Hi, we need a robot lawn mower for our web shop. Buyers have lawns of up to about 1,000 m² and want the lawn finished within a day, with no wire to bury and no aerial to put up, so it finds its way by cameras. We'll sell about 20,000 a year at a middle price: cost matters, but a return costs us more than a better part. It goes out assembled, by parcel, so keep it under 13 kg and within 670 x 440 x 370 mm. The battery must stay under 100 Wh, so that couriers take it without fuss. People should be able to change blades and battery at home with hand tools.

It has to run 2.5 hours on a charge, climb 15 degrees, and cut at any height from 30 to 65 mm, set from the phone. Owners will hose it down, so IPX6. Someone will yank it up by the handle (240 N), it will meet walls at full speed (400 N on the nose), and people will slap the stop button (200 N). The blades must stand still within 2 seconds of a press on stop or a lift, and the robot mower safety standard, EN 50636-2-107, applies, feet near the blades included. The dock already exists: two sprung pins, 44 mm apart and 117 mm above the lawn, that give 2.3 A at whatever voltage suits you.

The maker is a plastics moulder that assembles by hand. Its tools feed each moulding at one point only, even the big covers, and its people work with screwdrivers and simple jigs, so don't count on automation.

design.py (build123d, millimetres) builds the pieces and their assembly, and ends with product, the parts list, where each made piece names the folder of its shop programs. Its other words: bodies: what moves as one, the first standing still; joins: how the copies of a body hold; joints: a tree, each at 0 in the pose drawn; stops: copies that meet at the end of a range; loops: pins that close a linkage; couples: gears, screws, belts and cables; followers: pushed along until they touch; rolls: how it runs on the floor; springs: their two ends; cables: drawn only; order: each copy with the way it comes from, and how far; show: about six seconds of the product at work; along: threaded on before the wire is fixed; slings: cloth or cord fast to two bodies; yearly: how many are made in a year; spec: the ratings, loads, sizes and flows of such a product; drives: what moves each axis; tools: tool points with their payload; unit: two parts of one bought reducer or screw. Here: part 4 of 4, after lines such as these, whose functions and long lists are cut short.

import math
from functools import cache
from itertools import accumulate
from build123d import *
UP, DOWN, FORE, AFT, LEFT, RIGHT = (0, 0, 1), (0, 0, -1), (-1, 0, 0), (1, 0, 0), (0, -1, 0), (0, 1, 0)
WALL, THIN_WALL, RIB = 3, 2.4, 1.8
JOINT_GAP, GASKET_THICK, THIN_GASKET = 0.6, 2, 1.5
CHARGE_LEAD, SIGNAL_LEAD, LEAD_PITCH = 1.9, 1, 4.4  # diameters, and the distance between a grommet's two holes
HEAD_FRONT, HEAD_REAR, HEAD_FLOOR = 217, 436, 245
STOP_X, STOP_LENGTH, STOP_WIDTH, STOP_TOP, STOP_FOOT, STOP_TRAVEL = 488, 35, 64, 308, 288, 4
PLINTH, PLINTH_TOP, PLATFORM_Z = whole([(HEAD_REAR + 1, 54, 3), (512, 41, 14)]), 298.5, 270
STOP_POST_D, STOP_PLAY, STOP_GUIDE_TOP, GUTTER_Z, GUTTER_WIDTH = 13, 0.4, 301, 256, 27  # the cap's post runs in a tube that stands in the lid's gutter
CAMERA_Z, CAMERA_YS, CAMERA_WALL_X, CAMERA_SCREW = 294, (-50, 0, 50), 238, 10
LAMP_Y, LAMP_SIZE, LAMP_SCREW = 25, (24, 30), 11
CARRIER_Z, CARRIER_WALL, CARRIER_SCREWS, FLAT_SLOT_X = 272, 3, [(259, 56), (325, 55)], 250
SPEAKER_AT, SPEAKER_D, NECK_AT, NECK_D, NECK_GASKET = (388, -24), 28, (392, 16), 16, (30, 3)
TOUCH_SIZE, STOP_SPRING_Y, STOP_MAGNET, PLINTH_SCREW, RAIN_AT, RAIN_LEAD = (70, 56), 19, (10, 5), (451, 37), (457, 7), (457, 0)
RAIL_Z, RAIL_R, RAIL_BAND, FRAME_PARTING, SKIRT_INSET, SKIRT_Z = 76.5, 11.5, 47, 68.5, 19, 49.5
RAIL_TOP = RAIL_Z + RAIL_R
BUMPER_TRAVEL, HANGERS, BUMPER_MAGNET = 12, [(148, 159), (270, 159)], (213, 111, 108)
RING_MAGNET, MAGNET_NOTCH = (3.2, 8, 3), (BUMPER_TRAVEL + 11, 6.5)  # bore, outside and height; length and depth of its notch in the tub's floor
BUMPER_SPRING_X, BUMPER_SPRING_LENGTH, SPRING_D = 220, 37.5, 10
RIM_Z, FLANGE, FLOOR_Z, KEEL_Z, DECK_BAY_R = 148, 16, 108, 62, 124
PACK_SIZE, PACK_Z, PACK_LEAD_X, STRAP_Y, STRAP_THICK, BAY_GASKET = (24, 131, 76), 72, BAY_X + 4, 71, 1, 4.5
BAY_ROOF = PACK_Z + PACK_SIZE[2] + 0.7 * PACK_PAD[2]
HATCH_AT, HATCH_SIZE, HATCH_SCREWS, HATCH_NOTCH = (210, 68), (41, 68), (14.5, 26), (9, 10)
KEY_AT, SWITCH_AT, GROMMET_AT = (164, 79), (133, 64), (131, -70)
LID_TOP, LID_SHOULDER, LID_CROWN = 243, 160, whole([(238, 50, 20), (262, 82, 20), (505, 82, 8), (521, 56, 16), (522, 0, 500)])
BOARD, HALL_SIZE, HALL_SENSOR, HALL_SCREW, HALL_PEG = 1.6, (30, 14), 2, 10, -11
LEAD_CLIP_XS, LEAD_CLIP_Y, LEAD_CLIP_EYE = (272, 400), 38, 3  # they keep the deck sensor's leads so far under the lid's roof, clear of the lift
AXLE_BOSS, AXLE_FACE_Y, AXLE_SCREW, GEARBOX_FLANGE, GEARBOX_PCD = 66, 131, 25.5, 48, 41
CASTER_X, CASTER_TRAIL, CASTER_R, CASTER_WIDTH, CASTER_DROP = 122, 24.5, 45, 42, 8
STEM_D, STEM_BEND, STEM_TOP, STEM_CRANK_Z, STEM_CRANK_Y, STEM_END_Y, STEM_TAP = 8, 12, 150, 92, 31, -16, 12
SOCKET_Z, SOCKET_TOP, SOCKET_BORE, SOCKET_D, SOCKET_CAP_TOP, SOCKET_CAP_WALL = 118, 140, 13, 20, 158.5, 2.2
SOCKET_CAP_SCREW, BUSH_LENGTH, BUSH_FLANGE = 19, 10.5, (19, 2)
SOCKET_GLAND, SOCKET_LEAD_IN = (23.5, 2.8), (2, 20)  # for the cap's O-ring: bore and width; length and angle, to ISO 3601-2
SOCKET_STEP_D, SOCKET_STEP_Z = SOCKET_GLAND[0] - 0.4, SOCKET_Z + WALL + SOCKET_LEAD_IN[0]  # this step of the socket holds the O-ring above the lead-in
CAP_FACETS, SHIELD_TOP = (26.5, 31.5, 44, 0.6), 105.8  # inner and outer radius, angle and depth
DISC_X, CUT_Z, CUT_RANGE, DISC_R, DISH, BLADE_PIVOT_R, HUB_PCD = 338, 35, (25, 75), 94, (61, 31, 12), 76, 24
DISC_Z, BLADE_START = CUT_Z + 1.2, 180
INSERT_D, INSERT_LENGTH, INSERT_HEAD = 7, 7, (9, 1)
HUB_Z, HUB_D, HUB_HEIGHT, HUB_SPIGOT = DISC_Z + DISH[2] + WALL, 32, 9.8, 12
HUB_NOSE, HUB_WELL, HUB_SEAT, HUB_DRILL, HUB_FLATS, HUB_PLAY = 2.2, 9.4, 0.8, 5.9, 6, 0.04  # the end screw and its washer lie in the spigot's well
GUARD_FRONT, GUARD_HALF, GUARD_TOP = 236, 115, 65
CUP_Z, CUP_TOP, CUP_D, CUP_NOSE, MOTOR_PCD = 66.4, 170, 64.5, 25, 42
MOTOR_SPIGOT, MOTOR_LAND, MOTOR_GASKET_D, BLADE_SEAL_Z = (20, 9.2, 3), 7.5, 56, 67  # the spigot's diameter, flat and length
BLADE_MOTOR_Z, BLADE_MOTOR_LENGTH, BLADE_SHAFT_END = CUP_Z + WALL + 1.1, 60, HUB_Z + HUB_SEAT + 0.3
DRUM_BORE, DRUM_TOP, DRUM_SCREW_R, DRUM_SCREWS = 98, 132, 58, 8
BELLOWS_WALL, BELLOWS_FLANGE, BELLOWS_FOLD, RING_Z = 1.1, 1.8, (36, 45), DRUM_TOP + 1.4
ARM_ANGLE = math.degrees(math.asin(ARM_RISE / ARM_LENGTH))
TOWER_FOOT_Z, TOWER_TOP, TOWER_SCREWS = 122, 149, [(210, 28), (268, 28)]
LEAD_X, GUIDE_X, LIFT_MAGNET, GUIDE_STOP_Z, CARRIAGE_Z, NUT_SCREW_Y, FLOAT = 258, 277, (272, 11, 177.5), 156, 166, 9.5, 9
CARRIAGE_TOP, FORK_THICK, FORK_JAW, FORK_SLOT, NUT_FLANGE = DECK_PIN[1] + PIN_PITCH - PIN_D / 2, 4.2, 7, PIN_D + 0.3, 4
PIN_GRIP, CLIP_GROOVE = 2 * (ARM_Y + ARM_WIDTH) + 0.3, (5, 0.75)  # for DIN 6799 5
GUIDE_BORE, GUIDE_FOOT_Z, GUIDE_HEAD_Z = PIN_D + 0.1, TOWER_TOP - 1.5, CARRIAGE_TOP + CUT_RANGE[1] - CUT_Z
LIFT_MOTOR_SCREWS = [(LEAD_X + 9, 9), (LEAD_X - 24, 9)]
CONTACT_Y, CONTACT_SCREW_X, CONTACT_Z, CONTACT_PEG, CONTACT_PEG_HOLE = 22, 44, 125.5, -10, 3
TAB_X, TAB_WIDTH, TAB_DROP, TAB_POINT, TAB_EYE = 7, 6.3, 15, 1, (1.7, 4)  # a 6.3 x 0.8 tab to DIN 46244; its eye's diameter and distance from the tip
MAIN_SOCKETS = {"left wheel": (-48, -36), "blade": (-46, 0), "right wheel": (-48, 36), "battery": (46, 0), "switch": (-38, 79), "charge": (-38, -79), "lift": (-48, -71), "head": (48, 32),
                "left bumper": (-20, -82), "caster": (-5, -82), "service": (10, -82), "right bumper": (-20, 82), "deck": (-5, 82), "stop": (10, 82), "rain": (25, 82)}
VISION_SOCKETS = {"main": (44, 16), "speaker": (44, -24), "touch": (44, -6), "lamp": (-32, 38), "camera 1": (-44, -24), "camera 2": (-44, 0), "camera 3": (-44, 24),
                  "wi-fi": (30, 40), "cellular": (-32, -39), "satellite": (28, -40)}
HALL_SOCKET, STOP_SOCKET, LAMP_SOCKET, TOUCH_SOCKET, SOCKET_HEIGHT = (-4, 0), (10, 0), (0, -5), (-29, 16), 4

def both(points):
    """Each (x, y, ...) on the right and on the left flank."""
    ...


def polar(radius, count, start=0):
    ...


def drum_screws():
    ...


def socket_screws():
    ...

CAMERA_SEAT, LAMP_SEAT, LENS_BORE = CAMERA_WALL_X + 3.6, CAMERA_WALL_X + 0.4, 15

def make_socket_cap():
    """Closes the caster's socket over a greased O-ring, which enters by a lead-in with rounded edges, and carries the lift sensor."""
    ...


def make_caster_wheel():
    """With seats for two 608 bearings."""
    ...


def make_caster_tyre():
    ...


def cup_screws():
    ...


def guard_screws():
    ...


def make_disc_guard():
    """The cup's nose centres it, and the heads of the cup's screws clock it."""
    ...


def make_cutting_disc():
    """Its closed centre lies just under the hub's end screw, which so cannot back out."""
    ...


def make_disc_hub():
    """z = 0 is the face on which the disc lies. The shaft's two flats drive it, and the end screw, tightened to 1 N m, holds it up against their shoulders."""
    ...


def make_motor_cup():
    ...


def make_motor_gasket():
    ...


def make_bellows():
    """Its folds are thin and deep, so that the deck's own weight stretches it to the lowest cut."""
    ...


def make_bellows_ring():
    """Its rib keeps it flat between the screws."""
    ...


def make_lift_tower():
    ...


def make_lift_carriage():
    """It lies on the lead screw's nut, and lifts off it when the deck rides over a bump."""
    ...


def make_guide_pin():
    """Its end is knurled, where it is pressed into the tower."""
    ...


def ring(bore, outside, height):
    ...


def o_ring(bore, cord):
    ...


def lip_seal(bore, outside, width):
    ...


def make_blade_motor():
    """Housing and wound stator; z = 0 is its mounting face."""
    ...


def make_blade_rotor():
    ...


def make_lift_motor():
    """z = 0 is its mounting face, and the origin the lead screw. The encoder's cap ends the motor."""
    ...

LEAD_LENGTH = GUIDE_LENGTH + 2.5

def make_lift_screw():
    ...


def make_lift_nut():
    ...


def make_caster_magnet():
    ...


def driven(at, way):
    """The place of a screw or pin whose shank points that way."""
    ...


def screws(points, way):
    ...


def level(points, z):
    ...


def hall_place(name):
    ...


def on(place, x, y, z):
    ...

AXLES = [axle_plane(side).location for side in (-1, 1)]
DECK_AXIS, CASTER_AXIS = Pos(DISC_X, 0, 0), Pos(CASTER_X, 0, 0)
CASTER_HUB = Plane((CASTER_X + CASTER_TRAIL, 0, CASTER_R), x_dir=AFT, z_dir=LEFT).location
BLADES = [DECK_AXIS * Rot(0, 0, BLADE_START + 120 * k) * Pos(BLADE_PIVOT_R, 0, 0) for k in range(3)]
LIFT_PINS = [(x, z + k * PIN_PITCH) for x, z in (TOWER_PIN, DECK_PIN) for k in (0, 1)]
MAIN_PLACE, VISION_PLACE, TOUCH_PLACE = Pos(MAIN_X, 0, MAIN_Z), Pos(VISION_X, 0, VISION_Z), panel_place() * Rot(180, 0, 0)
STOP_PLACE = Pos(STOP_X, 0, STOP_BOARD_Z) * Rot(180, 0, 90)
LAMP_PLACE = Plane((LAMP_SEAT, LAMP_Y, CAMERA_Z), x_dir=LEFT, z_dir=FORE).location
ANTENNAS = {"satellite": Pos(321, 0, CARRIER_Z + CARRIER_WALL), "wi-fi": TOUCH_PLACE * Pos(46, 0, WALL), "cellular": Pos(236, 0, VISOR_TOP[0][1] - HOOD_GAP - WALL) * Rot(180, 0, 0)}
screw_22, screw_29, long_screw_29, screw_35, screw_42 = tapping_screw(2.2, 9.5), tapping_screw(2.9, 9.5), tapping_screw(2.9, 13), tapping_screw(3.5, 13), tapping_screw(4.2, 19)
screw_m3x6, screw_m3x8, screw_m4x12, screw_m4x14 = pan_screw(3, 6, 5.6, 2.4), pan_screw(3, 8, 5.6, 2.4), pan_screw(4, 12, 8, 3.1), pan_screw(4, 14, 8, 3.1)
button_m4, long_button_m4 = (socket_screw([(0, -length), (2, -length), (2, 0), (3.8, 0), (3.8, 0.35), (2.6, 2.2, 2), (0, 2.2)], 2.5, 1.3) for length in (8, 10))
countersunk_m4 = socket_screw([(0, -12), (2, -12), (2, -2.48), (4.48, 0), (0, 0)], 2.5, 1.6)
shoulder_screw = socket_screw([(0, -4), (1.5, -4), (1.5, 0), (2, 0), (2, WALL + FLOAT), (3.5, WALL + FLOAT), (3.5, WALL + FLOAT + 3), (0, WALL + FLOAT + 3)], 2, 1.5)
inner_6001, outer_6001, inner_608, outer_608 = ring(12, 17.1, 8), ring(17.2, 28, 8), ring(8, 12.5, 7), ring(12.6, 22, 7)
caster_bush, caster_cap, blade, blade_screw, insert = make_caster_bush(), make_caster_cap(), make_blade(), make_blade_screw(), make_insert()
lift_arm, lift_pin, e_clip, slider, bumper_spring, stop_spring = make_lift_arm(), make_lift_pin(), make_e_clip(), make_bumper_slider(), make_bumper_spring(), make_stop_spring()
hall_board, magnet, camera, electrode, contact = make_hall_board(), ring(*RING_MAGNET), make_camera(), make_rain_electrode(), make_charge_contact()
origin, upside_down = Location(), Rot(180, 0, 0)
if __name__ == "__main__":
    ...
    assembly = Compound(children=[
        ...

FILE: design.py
        *[CASTER_AXIS * place * caster_bush for place in (Pos(0, 0, SOCKET_Z) * upside_down, Pos(0, 0, SOCKET_TOP))],  # Caster bush

        CASTER_AXIS * Pos(0, 0, STEM_TOP) * make_caster_magnet(),  # Caster magnet-1
        CASTER_AXIS * Pos(0, 0, STEM_TOP + 4.5) * countersunk_m4,  # Stem screw-1
        CASTER_AXIS * Pos(0, 0, SOCKET_STEP_Z + SOCKET_GLAND[1] / 2) * o_ring(SOCKET_D, 2),  # Socket O-ring-1
        CASTER_AXIS * make_socket_cap(),  # Socket cap-1
        *[place * screw_29 for place in screws(level(socket_screws(), SOCKET_Z + 2 * WALL), DOWN)],  # Socket screw
        CASTER_HUB * make_caster_wheel(),  # Caster wheel-1
        CASTER_HUB * make_caster_tyre(),  # Caster tyre-1
        *[CASTER_HUB * turn * caster_cap for turn in (origin, upside_down)],  # Caster cap
        *[CASTER_HUB * Pos(0, 0, z) * inner_608 for z in (9, -16)],  # Caster bearing inner
        *[CASTER_HUB * Pos(0, 0, z) * outer_608 for z in (9, -16)],  # Caster bearing outer
        CASTER_HUB * Pos(0, 0, -9) * ring(8.2, 11, 18),  # Caster sleeve-1
        CASTER_HUB * Pos(0, 0, -19) * ring(STEM_D - 0.08, 12, 3),  # Caster spacer-1
        CASTER_HUB * Pos(0, 0, 16) * ring(4.3, 12, 1),  # Caster washer-1
        CASTER_HUB * Pos(0, 0, 17) * button_m4,  # Caster screw-1
        DECK_AXIS * make_motor_cup(),  # Motor cup-1
        DECK_AXIS * Pos(0, 0, BLADE_MOTOR_Z - THIN_GASKET) * make_motor_gasket(),  # Motor gasket-1
        *[DECK_AXIS * place * long_button_m4 for place in screws(level(cup_screws(), CUP_Z), UP)],  # Blade motor screw
        DECK_AXIS * Pos(0, 0, BLADE_MOTOR_Z) * make_blade_motor(),  # Blade motor stator-1
        DECK_AXIS * Pos(0, 0, BLADE_MOTOR_Z) * make_blade_rotor(),  # Blade motor rotor-1
        *[DECK_AXIS * Pos(0, 0, BLADE_MOTOR_Z + z) * inner_608 for z in (2, BLADE_MOTOR_LENGTH - 9)],  # Blade bearing inner
        *[DECK_AXIS * Pos(0, 0, BLADE_MOTOR_Z + z) * outer_608 for z in (2, BLADE_MOTOR_LENGTH - 9)],  # Blade bearing outer
        DECK_AXIS * Pos(0, 0, BLADE_SEAL_Z) * upside_down * lip_seal(8, 16, 4),  # Blade seal-1
        DECK_AXIS * make_bellows(),  # Bellows-1
        DECK_AXIS * Pos(0, 0, RING_Z) * make_bellows_ring(),  # Bellows ring-1
        *[place * screw_35 for place in screws(level(drum_screws(), RING_Z + WALL), DOWN)],  # Ring screw
        DECK_AXIS * make_disc_guard(),  # Disc guard-1
        *[DECK_AXIS * place * screw_m4x14 for place in screws(level(guard_screws(), GUARD_TOP - WALL), UP)],  # Guard screw
        DECK_AXIS * Pos(0, 0, HUB_Z) * make_disc_hub(),  # Disc hub-1
        DECK_AXIS * Pos(0, 0, HUB_Z + HUB_SEAT - 0.8) * ring(4.3, 9, 0.8),  # Hub washer-1
        DECK_AXIS * driven((0, 0, HUB_Z + HUB_SEAT - 0.8), UP) * button_m4,  # Hub screw-1
        DECK_AXIS * make_cutting_disc(),  # Cutting disc-1
        *[DECK_AXIS * place * screw_m4x12 for place in screws(level(polar(HUB_PCD / 2, 3, BLADE_START), HUB_Z - WALL), UP)],  # Disc screw
        *[place * Pos(0, 0, DISC_Z) * insert for place in BLADES],  # Blade insert
        *[place * Pos(0, 0, CUT_Z) * blade for place in BLADES],  # Blade
        *[place * Pos(0, 0, DISC_Z) * blade_screw for place in BLADES],  # Blade screw
        origin * make_lift_tower(),  # Lift tower-1
        *[place * screw_35 for place in screws(level(both(TOWER_SCREWS), TOWER_FOOT_Z + WALL), DOWN)],  # Tower screw
        Pos(LEAD_X, 0, TOWER_TOP - WALL) * make_lift_motor(),  # Lift motor-1
        Pos(LEAD_X, 0, TOWER_TOP - WALL) * make_lift_screw(),  # Lift screw-1
        *[place * screw_m3x6 for place in screws(level(both(LIFT_MOTOR_SCREWS), TOWER_TOP), DOWN)],  # Lift motor screw
        origin * make_lift_carriage(),  # Lift carriage-1
        Pos(LEAD_X, 0, CARRIAGE_Z) * make_lift_nut(),  # Lift nut-1
        *[Pos(LEAD_X, y, CARRIAGE_Z) * shoulder_screw for y in (NUT_SCREW_Y, -NUT_SCREW_Y)],  # Float screw
        Pos(*LIFT_MAGNET) * magnet,  # Lift magnet-1
        *[Pos(x, y, z + RING_MAGNET[2]) * screw_29 for x, y, z in [*both([BUMPER_MAGNET]), LIFT_MAGNET]],  # Magnet screw
        Pos(GUIDE_X, 0, GUIDE_HEAD_Z) * make_guide_pin(),  # Guide pin-1
        *[Pos(x, 0, z) * Rot(0, ARM_ANGLE, 0) * lift_arm for x, z in LIFT_PINS[:2]],  # Lift arm
        *[driven((x, -PIN_GRIP / 2, z), RIGHT) * lift_pin for x, z in LIFT_PINS],  # Lift pin
        *[Plane((x, PIN_GRIP / 2 + 0.02, z), x_dir=DOWN, z_dir=RIGHT).location * e_clip for x, z in LIFT_PINS],  # Pin clip
    ])


# ---------------------------------------------------------------- Product
def made(name, material, finish, **more):
    return {name: {"folder": name.lower().replace(" ", "_"), "material": material, "finish": finish, **more}}


def bought(what, *names, **more):
    return {name: {"bought": what, **more} for name in names}


def copies(name, first, last=None):
    """Copies 1 to first, or first to last."""
    return [f"{name}-{k}" for k in (range(first, last + 1) if last else range(1, first + 1))]


def tapped(d, pitch, points, z0, z1):
    return [{"male": False, "d": d, "pitch": pitch, "from": [x, y, z0], "to": [x, y, z1]} for x, y in points]


def put(names, way=None, travel=30, **more):
    return {"put": [names] if isinstance(names, str) else names, **({"from": way, "travel": travel} if way else {}), **more}


def sealed(seals, fixings, way, travel):
    return put(seals, way, travel), put(fixings, way, travel)


def group(name, *steps):
    return {"group": name, "steps": list(steps)}


BLACK, CHARCOAL, GREY, SILVER = "#1b1c1e plastic", "#2e3033 plastic", "#747a84 plastic", "#c6ced6 paint"
WHEEL_DRIVE = "brushless planetary gear motor 42 mm, 24 V 25 W, 3 stages 76:1, with Hall sensors"
BLADE_DRIVE = "brushless motor 57 mm, 24 V 60 W 2800 rpm, with Hall sensors, on two 608 bearings"
LIFT_DRIVE = "worm gear motor 24 V 3 W 90 rpm with two-channel Hall encoder and Tr8x2 lead screw"
GEAR_RATIO, LEAD = 76, 2
SIDES = (("left", 1, LEFT, RIGHT), ("right", 2, RIGHT, LEFT))

pieces = {
    **made("Tub", "PP-GF30", BLACK), **made("Inner lid", "PC-ABS", BLACK), **made("Shell", "ASA", GREY), **made("Upper deck", "PC-ABS", CHARCOAL),
    **made("Bonnet", "ASA", SILVER), **made("Bonnet frame", "ASA", GREY), **made("Handle", "PA6-GF30", CHARCOAL), **made("Grip cover", "PA6-GF30", CHARCOAL),
    **made("Head base", "aluminium A380", "#1b1c1e paint"), **made("Head housing", "PC-ABS", BLACK), **made("Visor", "ASA", SILVER), **made("Camera window", "PC", "clear"),
    **made("Control panel", "PC", "#55595f plastic"), **made("Camera carrier", "aluminium A380", "aluminium"), **made("Thermal pad", "rubber", "grey rubber"),
    **made("Stop housing", "ASA", CHARCOAL), **made("Stop cap", "ASA", "#d8283c plastic"), **made("Stop spring", "stainless steel 304", "stainless steel"),
    **made("Rain electrode", "stainless steel 304", "stainless steel"), **made("Charge contact", "brass C260", "nickel"),
    **{k: v for name in ("Main gasket", "Head gasket", "Neck gasket", "Battery gasket", "Hatch gasket", "Motor gasket", "Battery pad") for k, v in made(name, "foam", "black foam").items()},
    **made("Battery cover", "PP-GF30", BLACK), **made("Battery strap", "stainless steel 304", "stainless steel"), **made("Service hatch", "PP-GF30", BLACK),
    **made("Bumper rail", "PP", CHARCOAL), **made("Bumper frame", "PP", BLACK), **made("Bumper slider", "acetal (POM)", BLACK), **made("Bumper spring", "stainless steel 304", "stainless steel"),
    **made("Axle housing", "PA6-GF30", BLACK), **made("Wheel body", "PP-GF30", CHARCOAL), **made("Tyre", "TPE", "#2e3033 rubber"), **made("Wheel cap", "ASA", CHARCOAL),
    **made("Wheel shaft", "stainless steel 303", "stainless steel"), **made("Left wheel trim", "ASA", "#a9aeb6 paint"), **made("Right wheel trim", "ASA", "#a9aeb6 paint"),
    **made("Caster stem", "steel C45", "nickel"), **made("Caster spring", "stainless steel 304", "stainless steel"),
    **made("Caster shield", "PA6-GF30", BLACK), **made("Caster bush", "acetal (POM)", "white plastic"),
    **made("Socket cap", "PP", BLACK), **made("Caster wheel", "PP", CHARCOAL), **made("Caster tyre", "TPE", "#242527 rubber"), **made("Caster cap", "PP", CHARCOAL),
    **made("Motor cup", "PA6-GF30", BLACK), **made("Bellows", "rubber EPDM", "black rubber"), **made("Bellows ring", "PP-GF30", BLACK), **made("Disc guard", "PP-GF30", BLACK),
    **made("Disc hub", "aluminium 6061-T6", "aluminium"), **made("Cutting disc", "PA6-GF30", CHARCOAL), **made("Blade", "stainless steel 420", "stainless steel"),
    **made("Blade screw", "stainless steel 304", "stainless steel"), **made("Lift tower", "PA6-GF30", BLACK), **made("Lift arm", "PA6-GF30", BLACK),
    **made("Lift carriage", "acetal (POM)", "white plastic"), **made("Lift pin", "stainless steel 304", "stainless steel"), **made("Guide pin", "stainless steel 304", "stainless steel"),
    **{k: v for name in ("Main board", "Vision board", "Hall board", "Stop board", "Lamp board", "Touch board") for k, v in made(name, "FR4", "green").items()},
    **bought("TAPPING 3.5x13", "Rim screw", "Cover screw", "Outrigger screw", "Head screw", "Head foot screw", "Stop housing screw", "Battery cover screw", "Bumper screw", "Axle screw",
             "Ring screw", "Tower screw", finish="black stainless steel"),
    **bought("TAPPING 2.9x9.5", "Contact screw", "Vision board screw", "Carrier screw", "Main board screw", "Hall screw", "Strap screw", "Hatch screw", "Magnet screw", "Socket screw",
             "Stop board screw", finish="stainless steel"),
    **bought("TAPPING 2.9x13", "Visor screw", finish="stainless steel"), **bought("TAPPING 2.2x9.5", "Head rear screw", finish="black stainless steel"),
    **bought("TAPPING 4.2x19", "Hanger screw", finish="black stainless steel"),
    # The bought machine screws of the gearboxes, lift, deck, hub, disc and caster carry a locking patch on their threads
    **bought("ISO4762 M2x4", "Camera screw", "Lamp screw"), **bought("ISO7045 M3x8", "Gearbox screw"), **bought("ISO7045 M3x6", "Lift motor screw"),
    **bought("ISO7380 M4x10", "Blade motor screw", finish="stainless steel"), **bought("ISO7045 M4x14", "Guard screw"), **bought("ISO7045 M4x12", "Disc screw", finish="black stainless steel"),
    **bought("ISO7380 M4x8", "Hub screw", finish="stainless steel"), **bought("ISO7089 M4", "Hub washer", finish="stainless steel"),
    **bought("ISO10642 M4x12", "Stem screw"), **bought("ISO7380 M4x8", "Caster screw", finish="black stainless steel"), **bought("ISO7089 M8", "Wheel washer"), **bought("ISO7040 M8", "Wheel nut"),
    **bought("headed self-locking brass insert M4, 7 x 8, knurled", "Blade insert", material="brass", finish="brass", threads=tapped(4, 0.7, [(0, 0)], 0, INSERT_LENGTH + INSERT_HEAD[1])),
    **bought("DIN6799 5", "Pin clip"), **bought("ORING 48x2", "Axle O-ring", material="rubber NBR"),
    **bought("ORING 31x1.5", "Flange O-ring", material="rubber NBR"), **bought("ORING 20x2", "Socket O-ring", material="rubber NBR"),
    # Each bonded seal is a stainless ring, which carries the screw, round a rubber lip that grips the shank
    **bought("bonded seal M3.5, 7.2 x 1", "Screw seal", material="rubber NBR", finish="black rubber"), **bought("bonded seal M3, 7.5 x 1", "Visor seal", material="rubber NBR", finish="black rubber"),
    **bought("bonded seal M2, 5.7 x 1", "Rear seal", material="rubber NBR", finish="black rubber"),
    **bought("sealed ball bearing 6001-2RS", "Axle bearing inner", "Axle bearing outer", material="steel", finish="steel"),
    **bought("sealed ball bearing 608-2RS", "Caster bearing inner", "Caster bearing outer", material="steel", finish="steel"),
    **bought("MAGNET 10x5", "Stop magnet"), **bought("sealed rocker switch 21 x 15, 24 V 16 A, IP66, with bezel gasket", "Power switch", material="PA6", finish=BLACK),
    **bought("neodymium ring magnet 8 x 3.2 x 3", "Bumper magnet", "Lift magnet", material="steel", finish="nickel"),
    **bought("washer DIN 9021 M4", "Caster washer", material="stainless steel", finish="blackened steel"),
    **bought("spacer sleeve 8.2 x 11 x 18", "Caster sleeve", material="stainless steel", finish="stainless steel"),
    **bought("push-fit nylon spacer 8 x 12 x 3", "Caster spacer", material="PA6", finish=BLACK),
    **bought("neodymium ring magnet 16 x 4.5, countersunk for M4", "Caster magnet", material="steel", finish="nickel"),
    **bought("shaft lip seal 12 x 24 x 5", "Axle seal", material="rubber NBR", finish="black rubber"), **bought("shaft lip seal 8 x 16 x 4", "Blade seal", material="rubber NBR", finish="black rubber"),
    **bought("sealing grommet 12 x 3 for two 1.9 leads", "Charge grommet", material="rubber EPDM", finish="black rubber"),
    **bought("sealing grommet 12 x 3 for two 1.0 leads", "Rain grommet", material="rubber EPDM", finish="black rubber"),
    **bought("self-adhesive nylon wire clip 13 x 13, for bundles up to 3", "Lead clip", material="PA6", finish=BLACK),
    **bought("snap-in membrane vent 12 mm, with its O-ring", "Breather", material="PA6", finish=BLACK),
    **bought(WHEEL_DRIVE, "Wheel gearbox", material="steel", finish="steel", grams=245, threads=tapped(3, 0.5, polar(GEARBOX_PCD / 2, 4, 45), 0, -8)),
    **bought(WHEEL_DRIVE, "Gearbox output", material="steel", finish="steel", grams=140), **bought(WHEEL_DRIVE, "Wheel motor stator", material="steel", finish="zinc steel", grams=250),
    **bought(WHEEL_DRIVE, "Wheel motor rotor", material="steel", finish="steel", grams=65),
    **bought(BLADE_DRIVE, "Blade motor stator", material="steel", finish="aluminium", grams=380, threads=tapped(4, 0.7, cup_screws() + guard_screws(), 0, 9)),
    **bought(BLADE_DRIVE, "Blade motor rotor", material="steel", finish="steel", grams=130, threads=tapped(4, 0.7, [(0, 0)], BLADE_SHAFT_END - BLADE_MOTOR_Z, BLADE_SHAFT_END - BLADE_MOTOR_Z + 10)),
    **bought(BLADE_DRIVE, "Blade bearing inner", "Blade bearing outer", material="steel", finish="steel"),
    **bought(LIFT_DRIVE, "Lift motor", material="steel", finish="zinc steel", grams=150, threads=tapped(3, 0.5, [(x - LEAD_X, y) for x, y in both(LIFT_MOTOR_SCREWS)], 0, -5)),
    **bought(LIFT_DRIVE, "Lift screw", material="steel", finish="steel", grams=35, threads=[{"male": True, "d": 8, "pitch": LEAD, "from": [0, 0, 3], "to": [0, 0, LEAD_LENGTH]}]),
    **bought("flange nut Tr8x2", "Lift nut", material="brass", finish="brass", threads=tapped(8, LEAD, [(0, 0)], -NUT_FLANGE, 12) + tapped(3, 0.5, both([(0, NUT_SCREW_Y)]), 0, -NUT_FLANGE)),
    **bought("shoulder screw 4 x 12, M3 x 4", "Float screw", material="stainless steel", finish="stainless steel", threads=[{"male": True, "d": 3, "pitch": 0.5, "from": [0, 0, 0], "to": [0, 0, -4]}]),
    **bought("lithium-ion battery pack 6S1P 21700, 21.9 V 4.5 Ah 98.55 Wh, with protection board, fuse, thermistor and socket", "Battery pack", material="steel", finish="blue plastic", grams=520),
    **bought("removable safety key switch 30 V 15 A with socket, IP66, with bezel gasket", "Key socket", "Safety key", material="PA6", finish=BLACK),
    **bought("floating blind-mate battery plug 30 V 15 A, 6 poles, snap-in, with lead", "Battery plug", material="PA6", finish=BLACK),
    **bought("USB-C panel socket with lead", "Service socket", material="PA6", finish=BLACK),
    **bought("camera module 1920 x 1280, 3.3 V, with M12 lens", "Camera", material="PC", finish=BLACK, grams=12),
    **bought("solder-down vision module 27 x 27, 5 V 4 W: processor, power controller, crystal, LPDDR4 and eMMC", "Vision processor", material="bakelite", finish=BLACK, grams=5),
    **bought("waterproof loudspeaker 28 mm 8 ohm 1 W", "Speaker", material="ABS", finish=BLACK, grams=8),
    **bought("ceramic GNSS patch antenna 18 x 18", "Satellite antenna", material="ceramic", finish="beige plastic", grams=8),
    **bought("adhesive antenna 2.4 GHz", "Wi-Fi antenna", material="FR4", finish=BLACK), **bought("adhesive antenna LTE", "Cellular antenna", material="FR4", finish=BLACK),
}

bodies = {
    "chassis": ["Tub-1"],
    **{f"{side} wheel": [*(f"{name}-{k}" for name in ("Wheel body", "Tyre", "Wheel cap", "Wheel shaft", "Wheel washer", "Wheel nut", "Gearbox output")),
                         *copies(f"{side.capitalize()} wheel trim", 3), *copies("Axle bearing inner", 2 * k - 1, 2 * k)] for side, k, *_ in SIDES},
    **{f"{side} rotor": [f"Wheel motor rotor-{k}"] for side, k, *_ in SIDES},
    "caster": ["Caster stem-1", "Caster shield-1", "Caster magnet-1", "Stem screw-1", "Caster sleeve-1", "Caster spacer-1", "Caster washer-1", "Caster screw-1", *copies("Caster bearing inner", 2)],
    "caster wheel": ["Caster wheel-1", "Caster tyre-1", *copies("Caster cap", 2), *copies("Caster bearing outer", 2)],
    "lead screw": ["Lift screw-1"],
    "nut": ["Lift nut-1", *copies("Float screw", 2)],
    "carriage": ["Lift carriage-1", "Lift magnet-1", "Magnet screw-3"],
    "lower arm": ["Lift arm-1"],
    "upper arm": ["Lift arm-2"],
    "deck": ["Motor cup-1", "Bellows-1", "Blade motor stator-1", "Blade seal-1", "Disc guard-1", *copies("Blade bearing outer", 2), *copies("Blade motor screw", 3),
             *copies("Guard screw", 3), "Motor gasket-1", *copies("Lift pin", 3, 4), *copies("Pin clip", 3, 4)],
    "disc": ["Blade motor rotor-1", "Disc hub-1", "Hub washer-1", "Hub screw-1", "Cutting disc-1", *copies("Blade bearing inner", 2), *copies("Disc screw", 3), *copies("Blade insert", 3),
             *copies("Blade screw", 3)],
    **{f"blade {k}": [f"Blade-{k}"] for k in (1, 2, 3)},
    "bumper": ["Bumper rail-1", "Bumper frame-1", *copies("Bumper screw", 8), *copies("Bumper magnet", 2), *copies("Magnet screw", 2)],
    "stop button": ["Stop cap-1", "Stop magnet-1"],
}

# Gaskets, antennas, clips and pads that are glued come with adhesive on their backs. The welds are ultrasonic.
# The caster's pressed pieces are held by their shoulders: the bushes between cap and shield, the shield on the stem's bend, the bearings by the end screw.
joins = [
    ["Bonnet-1", "Bonnet frame-1", "glue"], ["Grip cover-1", "Handle-1", "weld"], ["Camera window-1", "Head housing-1", "glue"], ["Control panel-1", "Head housing-1", "glue"],
    ["Touch board-1", "Control panel-1", "glue"], ["Vision processor-1", "Vision board-1", "solder"], ["Speaker-1", "Head base-1", "glue"], ["Satellite antenna-1", "Camera carrier-1", "glue"],
    ["Wi-Fi antenna-1", "Head housing-1", "glue"], ["Cellular antenna-1", "Head housing-1", "glue"], ["Neck gasket-1", "Inner lid-1", "glue"], ["Head gasket-1", "Head base-1", "glue"],
    ["Battery gasket-1", "Battery cover-1", "press"], ["Hatch gasket-1", "Service hatch-1", "press"], ["Thermal pad-1", "Vision processor-1", "glue"], ["Caster spacer-1", "Caster stem-1", "press"],
    ["Breather-1", "Inner lid-1", "snap"], ["Stop magnet-1", "Stop cap-1", "glue"], ["Guide pin-1", "Lift tower-1", "press"], ["Motor gasket-1", "Blade motor stator-1", "glue"],
    *([name, "Battery pack-1", "glue"] for name in copies("Battery pad", 2)), *([name, "Inner lid-1", "glue"] for name in copies("Lead clip", 2)),
    *([name, "Tub-1", "snap"] for name in ("Power switch-1", "Key socket-1", "Service socket-1", "Battery plug-1")),
    *([name, "Stop housing-1", "glue"] for name in copies("Rain electrode", 2)),
    *([name, "Tub-1", "press"] for name in copies("Caster bush", 2)), ["Caster shield-1", "Caster stem-1", "press"], ["Caster tyre-1", "Caster wheel-1", "overmould"],
    *([name, "Caster wheel-1", "weld"] for name in copies("Caster cap", 2)), *([name, "Caster wheel-1", "press"] for name in copies("Caster bearing outer", 2)),
    ["Blade seal-1", "Motor cup-1", "press"], *([name, "Cutting disc-1", "press"] for name in copies("Blade insert", 3)),
]
for side, k, *_ in SIDES:
    joins += [[f"Tyre-{k}", f"Wheel body-{k}", "overmould"], [f"Wheel cap-{k}", f"Wheel body-{k}", "snap"], [f"Axle seal-{k}", f"Axle housing-{k}", "press"]]
    joins += [[name, f"Wheel cap-{k}", "weld"] for name in copies(f"{side.capitalize()} wheel trim", 3)]
    joins += [[f"Axle bearing {part}-{n}", f"{seat}-{k}", "press"] for part, seat in (("inner", "Wheel shaft"), ("outer", "Axle housing")) for n in (2 * k - 1, 2 * k)]

LIFT_RANGE = [z - CUT_Z for z in CUT_RANGE]


def joint(name, kind, on, moves, at, axis, **more):
    return {"name": name, "type": kind, "on": on, "moves": moves, "at": list(at), "axis": list(axis), **more}


def lift_pin_at(k):
    return (LIFT_PINS[k][0], 0, LIFT_PINS[k][1])


joints = [
    *(joint(f"{side} wheel", "hinge", "chassis", f"{side} wheel", on(AXLES[k - 1], 0, 0, 12), LEFT) for side, k, *_ in SIDES),
    *(joint(f"{side} rotor", "hinge", "chassis", f"{side} rotor", on(AXLES[k - 1], 0, 0, -74), LEFT) for side, k, *_ in SIDES),
    joint("deck lift", "slide", "chassis", "nut", (LEAD_X, 0, CARRIAGE_Z), UP, range=LIFT_RANGE),
    joint("deck float", "slide", "nut", "carriage", (LEAD_X, 0, CARRIAGE_Z + 1.5), UP, range=[0, FLOAT]),  # above a cut of 66 the guide pin's head ends it sooner
    joint("lead screw", "hinge", "chassis", "lead screw", (LEAD_X, 0, TOWER_TOP - 10), UP),
    joint("lower arm", "hinge", "chassis", "lower arm", lift_pin_at(0), LEFT),
    joint("upper arm", "hinge", "chassis", "upper arm", lift_pin_at(1), LEFT),
    joint("deck pivot", "hinge", "lower arm", "deck", lift_pin_at(2), LEFT),
    joint("disc", "hinge", "deck", "disc", (DISC_X, 0, BLADE_MOTOR_Z + 5), UP),
    *(joint(f"blade {k + 1}", "hinge", "disc", f"blade {k + 1}", on(place, 0, 0, CUT_Z + 0.4), UP, holds_by="load") for k, place in enumerate(BLADES)),
    # The caster swivels without end, and drops only when the nose is lifted
    joint("caster", "turn-slide", "chassis", "caster", (CASTER_X, 0, SOCKET_Z + 10), UP, range={"slide": [-CASTER_DROP, 0], "turn": [-180, 180]}, lifted=True, holds_by="load"),
    joint("caster roll", "hinge", "caster", "caster wheel", CASTER_HUB.position, LEFT),
    joint("bumper", "slide", "chassis", "bumper", (*HANGERS[0], RAIL_TOP - WALL), AFT, range=[0, BUMPER_TRAVEL]),
    joint("stop button", "slide", "chassis", "stop button", (STOP_X, 0, (GUTTER_Z + STOP_GUIDE_TOP) / 2), DOWN, range=[0, STOP_TRAVEL]),
]


def bearing_rings(name, k):
    return [f"{name} bearing inner-{k}", f"{name} bearing outer-{k}"]


def axle_steps(side, k, out, inward):
    four = lambda name: copies(name, 4 * k - 3, 4 * k)
    return [
        group(f"{side} shaft", put(f"Wheel shaft-{k}"), put(bearing_rings("Axle", 2 * k - 1), inward), put(bearing_rings("Axle", 2 * k), out, 60)),
        group(f"{side} axle", put(f"Axle housing-{k}"), put(f"@{side} shaft", inward, 70), put(f"Axle seal-{k}", out, 45), put(f"Flange O-ring-{k}", inward),
              put([f"{name}-{k}" for name in ("Wheel gearbox", "Gearbox output", "Wheel motor stator", "Wheel motor rotor")], inward), put(four("Gearbox screw"), out), put(f"Axle O-ring-{k}", inward, 110)),
        put(f"@{side} axle", out, 120), put(four("Axle screw"), out),
    ]


def wheel_steps(side, k, out, _):
    return [
        group(f"{side} wheel", put(f"Wheel body-{k}"), put(f"Tyre-{k}", out, 60)), put(f"@{side} wheel", out, 70), put(f"Wheel washer-{k}", out), put(f"Wheel nut-{k}", out),
        group(f"{side} cap", put(f"Wheel cap-{k}"), put(copies(f"{side.capitalize()} wheel trim", 3), out)), put(f"@{side} cap", out, 60),
    ]


def cover_screws(first, last, travel):
    return sealed(copies("Screw seal", first, last), copies("Cover screw", first, last), DOWN, travel)


order = [
    put("Tub-1"), put("Caster bush-1", DOWN), put("Caster bush-2", UP), put("Power switch-1", DOWN), put(["Key socket-1", "Safety key-1"], DOWN, 40), put("Service socket-1", DOWN), put("Charge grommet-1", DOWN),
    put("Battery plug-1", DOWN, 120),
    *(step for side in SIDES for step in axle_steps(*side)),
    put("Bellows-1", UP, 110), put("Bellows ring-1", UP), put(copies("Ring screw", DRUM_SCREWS), UP),
    # The blade motor stands in a fixture with its shaft up, and the cup is lowered over it
    group("cup", put("Motor cup-1"), put("Blade seal-1", UP, 130)),
    group("motor cup", put(["Blade motor stator-1", "Blade motor rotor-1", *bearing_rings("Blade", 1), *bearing_rings("Blade", 2)]), put("Motor gasket-1", DOWN), put("@cup", DOWN, 150),
          put(copies("Blade motor screw", 3), DOWN)),
    group("carriage", put("Lift carriage-1"), put("Lift nut-1", DOWN), put(copies("Float screw", 2), UP), put("Lift magnet-1", UP), put("Magnet screw-3", UP)),
    group("lift", put("Lift tower-1"), put(["Lift motor-1", "Lift screw-1"], DOWN, 110), put(copies("Lift motor screw", 4), UP), put("@carriage", UP, 70), put("Guide pin-1", UP, 90)),
    put("@lift", UP, 90), put(copies("Tower screw", 4), UP), put("@motor cup", UP, 150), put("Lift arm-1", UP, 80), put("Lift arm-2", UP, 60), put(copies("Lift pin", 4), LEFT, 60),
    put(copies("Pin clip", 4), UP, 10), put("Disc guard-1", DOWN, 50), put(copies("Guard screw", 3), DOWN),
    group("caster wheel", put("Caster wheel-1"), put("Caster tyre-1", LEFT, 50), put(bearing_rings("Caster", 2), RIGHT), put("Caster sleeve-1", LEFT, 40), put(bearing_rings("Caster", 1), LEFT),
          put("Caster cap-1", LEFT), put("Caster cap-2", RIGHT)),
    group("caster", put("Caster stem-1"), put("Caster shield-1", UP, 60), put("Caster spacer-1", LEFT, 45), put("@caster wheel", LEFT, 50), put("Caster washer-1", LEFT), put("Caster screw-1", LEFT),
          put("Caster spring-1", UP, 60)),
    put("@caster", DOWN, 70), put("Caster magnet-1", UP), put("Stem screw-1", UP), put("Socket O-ring-1", UP, 45), put("Socket cap-1", UP, 45), put(copies("Socket screw", 2), UP, 50),
    put(copies("Hall board", 3), UP, 50), put(copies("Hall screw", 3), UP, 50), put("Main board-1", UP), put(copies("Main board screw", 4), UP), put("Main gasket-1", UP, 90),
    group("carrier", put("Camera carrier-1"), put(copies("Camera", 3), AFT), put(copies("Camera screw", 6), AFT), put("Lamp board-1", FORE), put(copies("Lamp screw", 2), FORE), put("Satellite antenna-1", UP)),
    group("hood", put("Head housing-1"), put("Camera window-1", FORE), group("panel", put("Control panel-1"), put("Touch board-1", DOWN)), put("@panel", UP), put("Visor-1", UP, 70),
          put(["Wi-Fi antenna-1", "Cellular antenna-1"], DOWN, 60), *sealed(copies("Visor seal", 4), copies("Visor screw", 4), DOWN, 50)),
    group("vision board", put("Vision board-1"), put("Vision processor-1", UP), put("Thermal pad-1", UP)),
    group("head", put("Head base-1"), put("Speaker-1", UP, 70), put("@vision board", UP, 60), put(copies("Vision board screw", 4), UP, 60), put("@carrier", UP, 60),
          put(copies("Carrier screw", 4), UP, 50), put("Head gasket-1", UP, 50), put("@hood", UP, 60), *sealed(copies("Screw seal", 25, 28), copies("Head screw", 4), DOWN, 70),
          *sealed(copies("Rear seal", 2), copies("Head rear screw", 2), AFT, 30)),
    group("handle", put("Handle-1"), put("Grip cover-1", DOWN)),
    group("bonnet", put("Bonnet frame-1"), put("Bonnet-1", UP, 60)),
    group("stop button", put("Stop housing-1"), put(copies("Rain electrode", 2), UP), put("Stop cap-1", DOWN, 45), put("Stop magnet-1", DOWN)),
    group("top", put("Inner lid-1"), put(["Hall board-4", "Stop board-1"], DOWN, 130), put(["Hall screw-4", *copies("Stop board screw", 2)], DOWN, 130),
          put(["Breather-1", "Neck gasket-1"], UP), put("Rain grommet-1", DOWN, 130), put(copies("Lead clip", 2), DOWN, 130),
          put("Upper deck-1", UP, 180), *cover_screws(3, 8, 110), put("Shell-1", UP, 200), *cover_screws(1, 2, 90), put(copies("Charge contact", 2), UP), put(copies("Contact screw", 2), UP),
          put("@handle", UP, 50), *cover_screws(15, 18, 120), put("@bonnet", UP, 170), *cover_screws(9, 14, 130), put(copies("Stop spring", 2), UP, 40), put("@stop button", UP, 60),
          *sealed(copies("Screw seal", 19, 20), copies("Stop housing screw", 2), DOWN, 130), put("@head", UP, 70), *sealed(copies("Screw seal", 21, 24), copies("Head foot screw", 4), DOWN, 110)),
    put("@top", UP, 150), put(copies("Rim screw", 18), DOWN, 40), put(copies("Outrigger screw", 6), DOWN, 40),
    group("battery", put("Battery pack-1"), put(copies("Battery pad", 2), UP)), put("@battery", DOWN, 120), put("Battery strap-1", DOWN, 40), put(copies("Strap screw", 2), DOWN, 40),
    group("battery cover", put("Battery cover-1"), put("Battery gasket-1", UP)), put("@battery cover", DOWN), put(copies("Battery cover screw", 8), DOWN),
    group("hatch", put("Service hatch-1"), put("Hatch gasket-1", UP)), put("@hatch", DOWN), put(copies("Hatch screw", 4), DOWN),
    group("rail", put("Bumper rail-1"), put(copies("Bumper magnet", 2), UP), put(copies("Magnet screw", 2), UP), put(copies("Bumper spring", 2), UP)),
    put("@rail", DOWN, 120), put(copies("Bumper slider", 4), DOWN), put(copies("Hanger screw", 4), DOWN, 40), put("Bumper frame-1", DOWN, 90), put(copies("Bumper screw", 8), DOWN, 45),
    *(step for side in SIDES for step in wheel_steps(*side)),
    put("Disc hub-1", DOWN, 40), *sealed("Hub washer-1", "Hub screw-1", DOWN, 30), group("disc", put("Cutting disc-1"), put(copies("Blade insert", 3), UP)), put("@disc", DOWN, 40),
    put(copies("Disc screw", 3), DOWN), put(copies("Blade", 3), DOWN), put(copies("Blade screw", 3), DOWN),
]


def cable(d, finish, *points, on_deck=0):
    """A cable through points; the first on_deck of them move with the cutting deck."""
    points = [Vector(p) for p in points]
    steps = [(b - a).normalized() for a, b in zip(points, points[1:])]
    ways = [(a + b).normalized() for a, b in zip(steps[:1] + steps, steps + steps[-1:])]
    return {"d": d, "finish": finish, "through": [["deck" if k < on_deck else "chassis", [round(v, 1) for v in p], [round(v, 2) for v in way]] for k, (p, way) in enumerate(zip(points, ways))]}


def leads(count, *points):
    """So many signal leads side by side, from one plug to another."""
    return [cable(SIGNAL_LEAD, LEAD_COLOURS[k], *(Vector(p) + Vector(0.6, 0.8, 0.3) * (k - (count - 1) / 2) for p in points)) for k in range(count)]


def plug(place, at, rise):
    """The last two points of a cable that comes straight down into a socket."""
    return [on(place, *at, BOARD + SOCKET_HEIGHT + rise), on(place, *at, BOARD + SOCKET_HEIGHT)]

def to_main(name, rise=9):
    return plug(MAIN_PLACE, MAIN_SOCKETS[name], rise)


def to_vision(name, rise=3):
    return plug(VISION_PLACE, VISION_SOCKETS[name], rise)


def from_hall(name):
    return plug(hall_place(name), HALL_SOCKET, 4)[::-1]


def slack(x, y, z, radius, start, eighths=8, fall=4):
    """A flat turn of spare cable, which pays out while a cover is held open for plugging."""
    return [(x + u, y + v, z - fall * k / 8) for k, (u, v) in enumerate((polar(radius, 8, start) * 2)[: eighths + 1])]


def along_wall(side, y, z, *xs):
    return [(x, side * y, z) for x in xs]


BLACK_LEAD, RED_LEAD, GREY_LEAD, FLAT_LEAD = "black rubber", "red rubber", "grey rubber", "#b5651d plastic"
LEAD_COLOURS = (RED_LEAD, BLACK_LEAD, GREY_LEAD, "white rubber", "blue rubber", "yellow rubber")
SWITCH_TOP, KEY_TOP, SERVICE_TOP = FLOOR_Z + 23, FLOOR_Z + 26, FLOOR_Z + 21

# Supply rails
#   VBAT   21.9 V (25.2 V full), 11 A at most, 15 A fuse: battery pack -> battery plug -> main board -> power switch -> safety key -> main board.
#   Charge 2.3 A from the dock's constant-current, constant-voltage adapter, by the nose contacts, a diode, a transistor and a shunt. The transistor is off unless the
#          controller sees the dock and finds the pack between 0 and 45 C and under 25.2 V.
#   VLOGIC the 5 V step-down's inlet, by a diode each from the power switch and from the dock, so that a pack which has cut itself off is charged again.
#   VDRIVE VBAT behind a soft-start transistor and the stop relay (16 A at 24 V DC): 1.5 A in mowing, 9.7 A with all four motors at their limits. The relay closes before the
#          transistor does, and the controller reads the rail back. When it drops, or the mower is off, it lays a 2.2 ohm resistor across the rail, which stops the disc (33 J)
#          in 1.5 s and takes what pushed wheels generate.
#   +12V   0.05 A, regulator ahead of the relay: the drivers' gates.
#   +5V    0.5 A, step-down on the main board: the motors' Hall sensors, relay and comparators.   +3V3  0.25 A, regulator: controller, gyro, CAN, Hall boards and lift encoder.
#   Head   VBAT, 0.7 A, through the head cable; step-downs on the vision board give 5 V (1.35 A: vision module, lamp, speaker) and 3.3 V (1.65 A: cameras and radios).
# Stop chain
#   The relay holds only while both stop sensors (26 mT up, 65 pressed) lie between 12 and 43 mT, the caster's lies between 16 and 35, and the controller feeds its watchdog.
#   A pressed button, a dropped caster, a lost magnet, a loose plug or a broken lead each clears a latch, which only the start key sets again.
#   The caster's signal reaches its window 0.2 s late, so that a short hop over a root is no lift.
#   The controller brings the disc to a standstill before it reverses the wheels, since the bumper does not feel a hit from behind.
#   Raised by its handle the mower pivots on its caster; the controller then clears the latch on the gyro's pitch and the fall of both wheel currents.
# Loads and inputs
#   Wheel motors (limited to 2.2 A each) and blade motor (4.9 A): a three-phase driver and a shunt each on the main board; 8-core leads carry the phases and Hall sensors.
#   Lift motor (0.4 A): H-bridge on the main board; its six leads also carry the encoder, which counts from the deck's Hall board.
#   Four Hall boards, stop board, rain electrodes and service socket: inputs of the main board.
#   Cameras, lamp, touch board, speaker and antennas: sockets of the vision board. The Wi-Fi lead plugs into its module.
#   The leads from the lid have 170 of slack, those from the head's housing 80. Switch, key, contacts and electrodes take push-on terminals; the contacts' go on from below, after closing.
cables = [
    cable(5, BLACK_LEAD, (PACK_LEAD_X, 0, BAY_ROOF + 12), (PACK_LEAD_X + 1, 0, 178), (PACK_LEAD_X - 1, -12, 196), (518, -22, 200), (509, -12, 194), *to_main("battery", 12)),
    *(cable(5, BLACK_LEAD, on(AXLES[k - 1], 0, 10, -100), on(AXLES[k - 1], 0, 10, -107), (466, way * 11, 121), (425, way * 24, 132), (396, way * 34, 150), (388, way * 36, 174), (401, way * 36, 191),
            *to_main(f"{side} wheel", 11)) for side, k, (_, way, _), _ in SIDES),
    cable(6, BLACK_LEAD, (DISC_X + 12, 0, BLADE_MOTOR_Z + BLADE_MOTOR_LENGTH), (DISC_X + 12, 0, CUP_TOP + 4), (DISC_X + 26, 0, CUP_TOP + 24), *to_main("blade", 36), on_deck=3),
    *leads(6, (191, 3, 121.5), (191, -3, 116), (194, -30, 115), (206, -56, 124), (245, -68, 136), (330, -72, 146), (390, -70, 166), (404, -70, 183), *to_main("lift")),
    cable(2.6, RED_LEAD, (SWITCH_AT[0], SWITCH_AT[1] + 3.5, SWITCH_TOP), (SWITCH_AT[0], SWITCH_AT[1] + 3.5, 138), (148, 69, 151), (KEY_AT[0], KEY_AT[1] - 8, 140), (KEY_AT[0], KEY_AT[1] - 8, KEY_TOP)),
    cable(2.6, RED_LEAD, (SWITCH_AT[0], SWITCH_AT[1] - 3.5, SWITCH_TOP), (SWITCH_AT[0], SWITCH_AT[1] - 3.5, 143), (150, 62, 156), (200, 78, 152), *along_wall(1, 87, 150, 250, 300, 360), (400, 82, 176),
          (414, 80, 185), *to_main("switch")),
    cable(2.6, RED_LEAD, (KEY_AT[0], KEY_AT[1] + 8, KEY_TOP), (KEY_AT[0], KEY_AT[1] + 8, 139), (178, 88, 149), *along_wall(1, 91, 150, 250, 300, 360), (400, 85, 176), (414, 83, 185), *to_main("switch")),
    *(cable(CHARGE_LEAD, colour, *((CONTACT_SCREW_X + TAB_X + 0.4, y, z) for z in (CONTACT_Z - TAB_DROP, 103)), *lead_in, (76, -50 + shift / 2, 95), (85, -55 + shift / 2, 102),
            (96, -58 + shift / 2, 109), (112, -63.5 + shift / 2, 109.5), (124, -67.6 + shift, 106.5), *((GROMMET_AT[0], GROMMET_AT[1] + shift, z) for z in (112, 122, 127)), (148, -80 + shift, 143),
            *along_wall(-1, 89 - shift, 150, 250, 300, 360), (400, -84 + shift, 176), (414, -81 + shift, 185), *to_main("charge"))
      for colour, y, shift, lead_in in ((RED_LEAD, CONTACT_Y, LEAD_PITCH / 2, [(58, 14, 95), (66, -20, 95)]), (BLACK_LEAD, -CONTACT_Y, -LEAD_PITCH / 2, [(58, -31, 95)]))),
    *(lead for side, _, (_, way, _), _ in SIDES
      for lead in leads(3, *from_hall(f"{side} bumper"), (230, way * 107, 141), *along_wall(way, 101, 147, 262, 310, 370), (412, way * 96, 170), (432, way * 88, 184), *to_main(f"{side} bumper"))),
    *leads(3, *from_hall("caster"), (150, -35, 170), (200, -80, 156), *along_wall(-1, 96, 152, 260, 310, 370), (420, -93, 180), (447, -86, 187), *to_main("caster")),
    *leads(3, from_hall("deck")[0], (259, 11, 224.5), (252, 14, 226), (249, 24, 232), (255, 35, 234),
           *along_wall(1, LEAD_CLIP_Y, LID_TOP - WALL - LEAD_CLIP_EYE, *(x + u for x in LEAD_CLIP_XS for u in (-6, 0, 6))), *slack(434, 60, 220, 22, 270), (458, 46, 208), (466, 72, 194),
           *to_main("deck")),
    *leads(5, *plug(STOP_PLACE, STOP_SOCKET, 4)[::-1], (493, -5, 237), *slack(468, 6, 236, 28, 0), (492, 40, 224), (480, 74, 198), *to_main("stop")),
    *(cable(SIGNAL_LEAD, GREY_LEAD, (x, y, PLINTH_TOP - 11), (x, y * 0.9, 284), *((x, math.copysign(LEAD_PITCH / 2, y), z) for z in (277, 273, 264, 240)),
            *slack(440, -30, 227 + y / 12, 30, 90, 6), (474, 20 + y / 6, 220), (486, 66 + y / 6, 200), *to_main("rain")) for x, y in both([RAIN_AT])),
    cable(4, BLACK_LEAD, (*HATCH_AT, SERVICE_TOP), (*HATCH_AT, 134), (226, 74, 144), *along_wall(1, 96, 153, 262, 310, 370), (410, 84, 190), (446, 20, 196), (468, -66, 192), *to_main("service")),
    cable(6, BLACK_LEAD, *to_main("head", 14)[::-1], (494, 30, 204), *slack(446, -4, 210, 32, 90, fall=-8), (408, 22, 220), (*NECK_AT, 236), (*NECK_AT, 268), (376, NECK_AT[1], 288), *to_vision("main", 7)),
    *(cable(0.3, FLAT_LEAD, (CAMERA_SEAT + 3.2, y, CAMERA_Z), (FLAT_SLOT_X - 2, y, CAMERA_Z - 2), (FLAT_SLOT_X, y * 0.9, 280), (FLAT_SLOT_X, y * 0.9, 270), (258, y * 0.65, 265),
            on(VISION_PLACE, *VISION_SOCKETS[f"camera {k + 1}"], BOARD + 2)) for k, y in enumerate(CAMERA_YS)),
    *leads(2, *plug(LAMP_PLACE, LAMP_SOCKET, 2)[::-1], (227, LAMP_Y, 280), (232, LAMP_Y + 1, 268), (262, 32, 268), (276, 37, 269), to_vision("lamp")[1]),
    *leads(4, *plug(TOUCH_PLACE, TOUCH_SOCKET, 6)[::-1], *slack(362, -22, 300, 13, 180, fall=8), (354, -18, 282), *to_vision("touch", 10)),
    *leads(2, (*SPEAKER_AT, HEAD_FLOOR + WALL + 7), (*SPEAKER_AT, 264), (373, SPEAKER_AT[1], 276), *to_vision("speaker", 4)),
    cable(1.2, BLACK_LEAD, (330, 0, 277), (337, -4, 277), (342, -24, 272), *to_vision("satellite")),
    cable(1.2, BLACK_LEAD, on(ANTENNAS["wi-fi"], 0, -10, 0.8), (421, 14, 304), *slack(406, 8, 300, 13, 90, fall=6), (385, 34, 284), (356, 40, 272), *to_vision("wi-fi")),
    cable(1.2, BLACK_LEAD, on(ANTENNAS["cellular"], 4, 36, 0.8), (247, -37, 317), (266, -38, 304), *slack(286, -24, 298, 13, 270, fall=6), (298, -46, 286), (299, -52, 275), (292, -46, 268), *to_vision("cellular")),
]

product = {
    "name": "Vision robotic lawn mower",
    "yearly": 20000,
    "pieces": pieces,
    "bodies": bodies,
    "joins": joins,
    "joints": joints,
    "loops": [{"between": ["upper arm", "deck"], "at": lift_pin_at(3), "axis": LEFT},
              {"between": ["carriage", "deck"], "type": "slot", "at": lift_pin_at(3), "axis": LEFT, "along": AFT}],
    "couples": [*({"follows": f"{side} rotor", "drive": f"{side} wheel", "ratio": GEAR_RATIO, "between": [f"Wheel motor rotor-{k}", f"Gearbox output-{k}"], "unit": True} for side, k, *_ in SIDES),
                {"follows": "lead screw", "drive": "deck lift", "ratio": -360 / LEAD, "between": ["Lift screw-1", "Lift nut-1"]}],
    "followers": [{"joint": "deck float", "between": ["Lift carriage-1", "Lift nut-1"], "toward": -1}],
    "stops": [{"joint": "deck lift", "at": LIFT_RANGE[0], "between": ["Lift nut-1", "Lift tower-1"]}, {"joint": "deck lift", "at": LIFT_RANGE[1], "between": ["Lift carriage-1", "Guide pin-1"]},
              {"joint": "deck float", "at": 0, "between": ["Lift carriage-1", "Lift nut-1"]}, {"joint": "deck float", "at": FLOAT, "between": ["Lift carriage-1", "Float screw-1"]},
              *({"joint": "bumper", "at": at, "between": ["Bumper rail-1", "Bumper slider-1"]} for at in (0, BUMPER_TRAVEL)),
              {"joint": "stop button", "at": 0, "between": ["Stop cap-1", "Stop housing-1"]}, {"joint": "stop button", "at": STOP_TRAVEL, "between": ["Stop cap-1", "Inner lid-1"]},
              {"joint": "caster.slide", "at": 0, "between": ["Caster shield-1", "Caster bush-1"]}, {"joint": "caster.slide", "at": -CASTER_DROP, "between": ["Caster magnet-1", "Caster bush-2"]}],
    "springs": [*({"copy": f"Bumper spring-{k + 1}", "from": ["bumper", [BUMPER_SPRING_X, y, RAIL_TOP + SPRING_D / 2 + 0.1]],
                   "to": ["chassis", [BUMPER_SPRING_X + BUMPER_SPRING_LENGTH, y, RAIL_TOP + SPRING_D / 2 + 0.1]]} for k, (_, y) in enumerate(both(HANGERS[1:]))),
                *({"copy": f"Stop spring-{k + 1}", "from": ["chassis", [STOP_X, y, PLATFORM_Z]], "to": ["stop button", [STOP_X, y, STOP_TOP - THIN_WALL]]} for k, y in enumerate((STOP_SPRING_Y, -STOP_SPRING_Y))),
                {"copy": "Caster spring-1", "from": ["caster", [CASTER_X, 0, SHIELD_TOP]], "to": ["chassis", [CASTER_X, 0, SOCKET_Z - BUSH_FLANGE[1]]]}],
    "slings": [["Bellows-1", "chassis", "deck"]],
    "rolls": {"along": FORE, "wheels": [["left wheel", "Tyre-1"], ["right wheel", "Tyre-2"], ["caster roll", "Caster tyre-1"]]},
    # Speeds at 24 V; the pack gives 25.2 V when full and 21.9 V on average
    "drives": [*({"joint": f"{side} wheel", "by": [f"Wheel motor stator-{k}", f"Wheel motor rotor-{k}"], "rated": 2.5, "peak": 5, "speed": 270} for side, k, *_ in SIDES),
               {"joint": "disc", "by": ["Blade motor stator-1", "Blade motor rotor-1"], "rated": 0.2, "peak": 0.4, "speed": 16800},
               {"joint": "deck lift", "by": ["Lift motor-1", "Lift screw-1"], "rated": 60, "peak": 120, "speed": 3}],
    "tools": [{"on": "Cutting disc-1", "at": [DISC_X, 0, CUT_Z], "payload_kg": 0}],
    "cables": cables,
    "order": order,
    "show": [{"move": {"deck lift": LIFT_RANGE[1]}, "seconds": 1}, {"move": {"deck lift": 0, "disc": 720}, "seconds": 1}, {"move": {"roll": 500, "disc": 3600}, "seconds": 2.5, "steady": True},
             {"move": {"bumper": BUMPER_TRAVEL}, "seconds": 0.3}, {"move": {"bumper": 0, "roll": 380, "caster.turn": 180}, "seconds": 1}, {"move": {"stop button": STOP_TRAVEL}, "seconds": 0.4}],
    "spec": {"size": [602, 394, 331], "grams": 11800, "volts": 24, "watts": 39, "ip": 56, "run_hours": 2.5,
             # Twice its weight on the handle, a wall met at full speed, and a slap on the stop button
             "loads": [{"on": "Handle-1", "newtons": 240, "way": UP, "at": [590, 0, 280]}, {"on": "Bumper rail-1", "newtons": 400, "way": AFT, "at": [0, 0, RAIL_Z]},
                       {"on": "Stop cap-1", "newtons": 200, "way": DOWN, "at": [STOP_X, 0, STOP_TOP]}]},
}
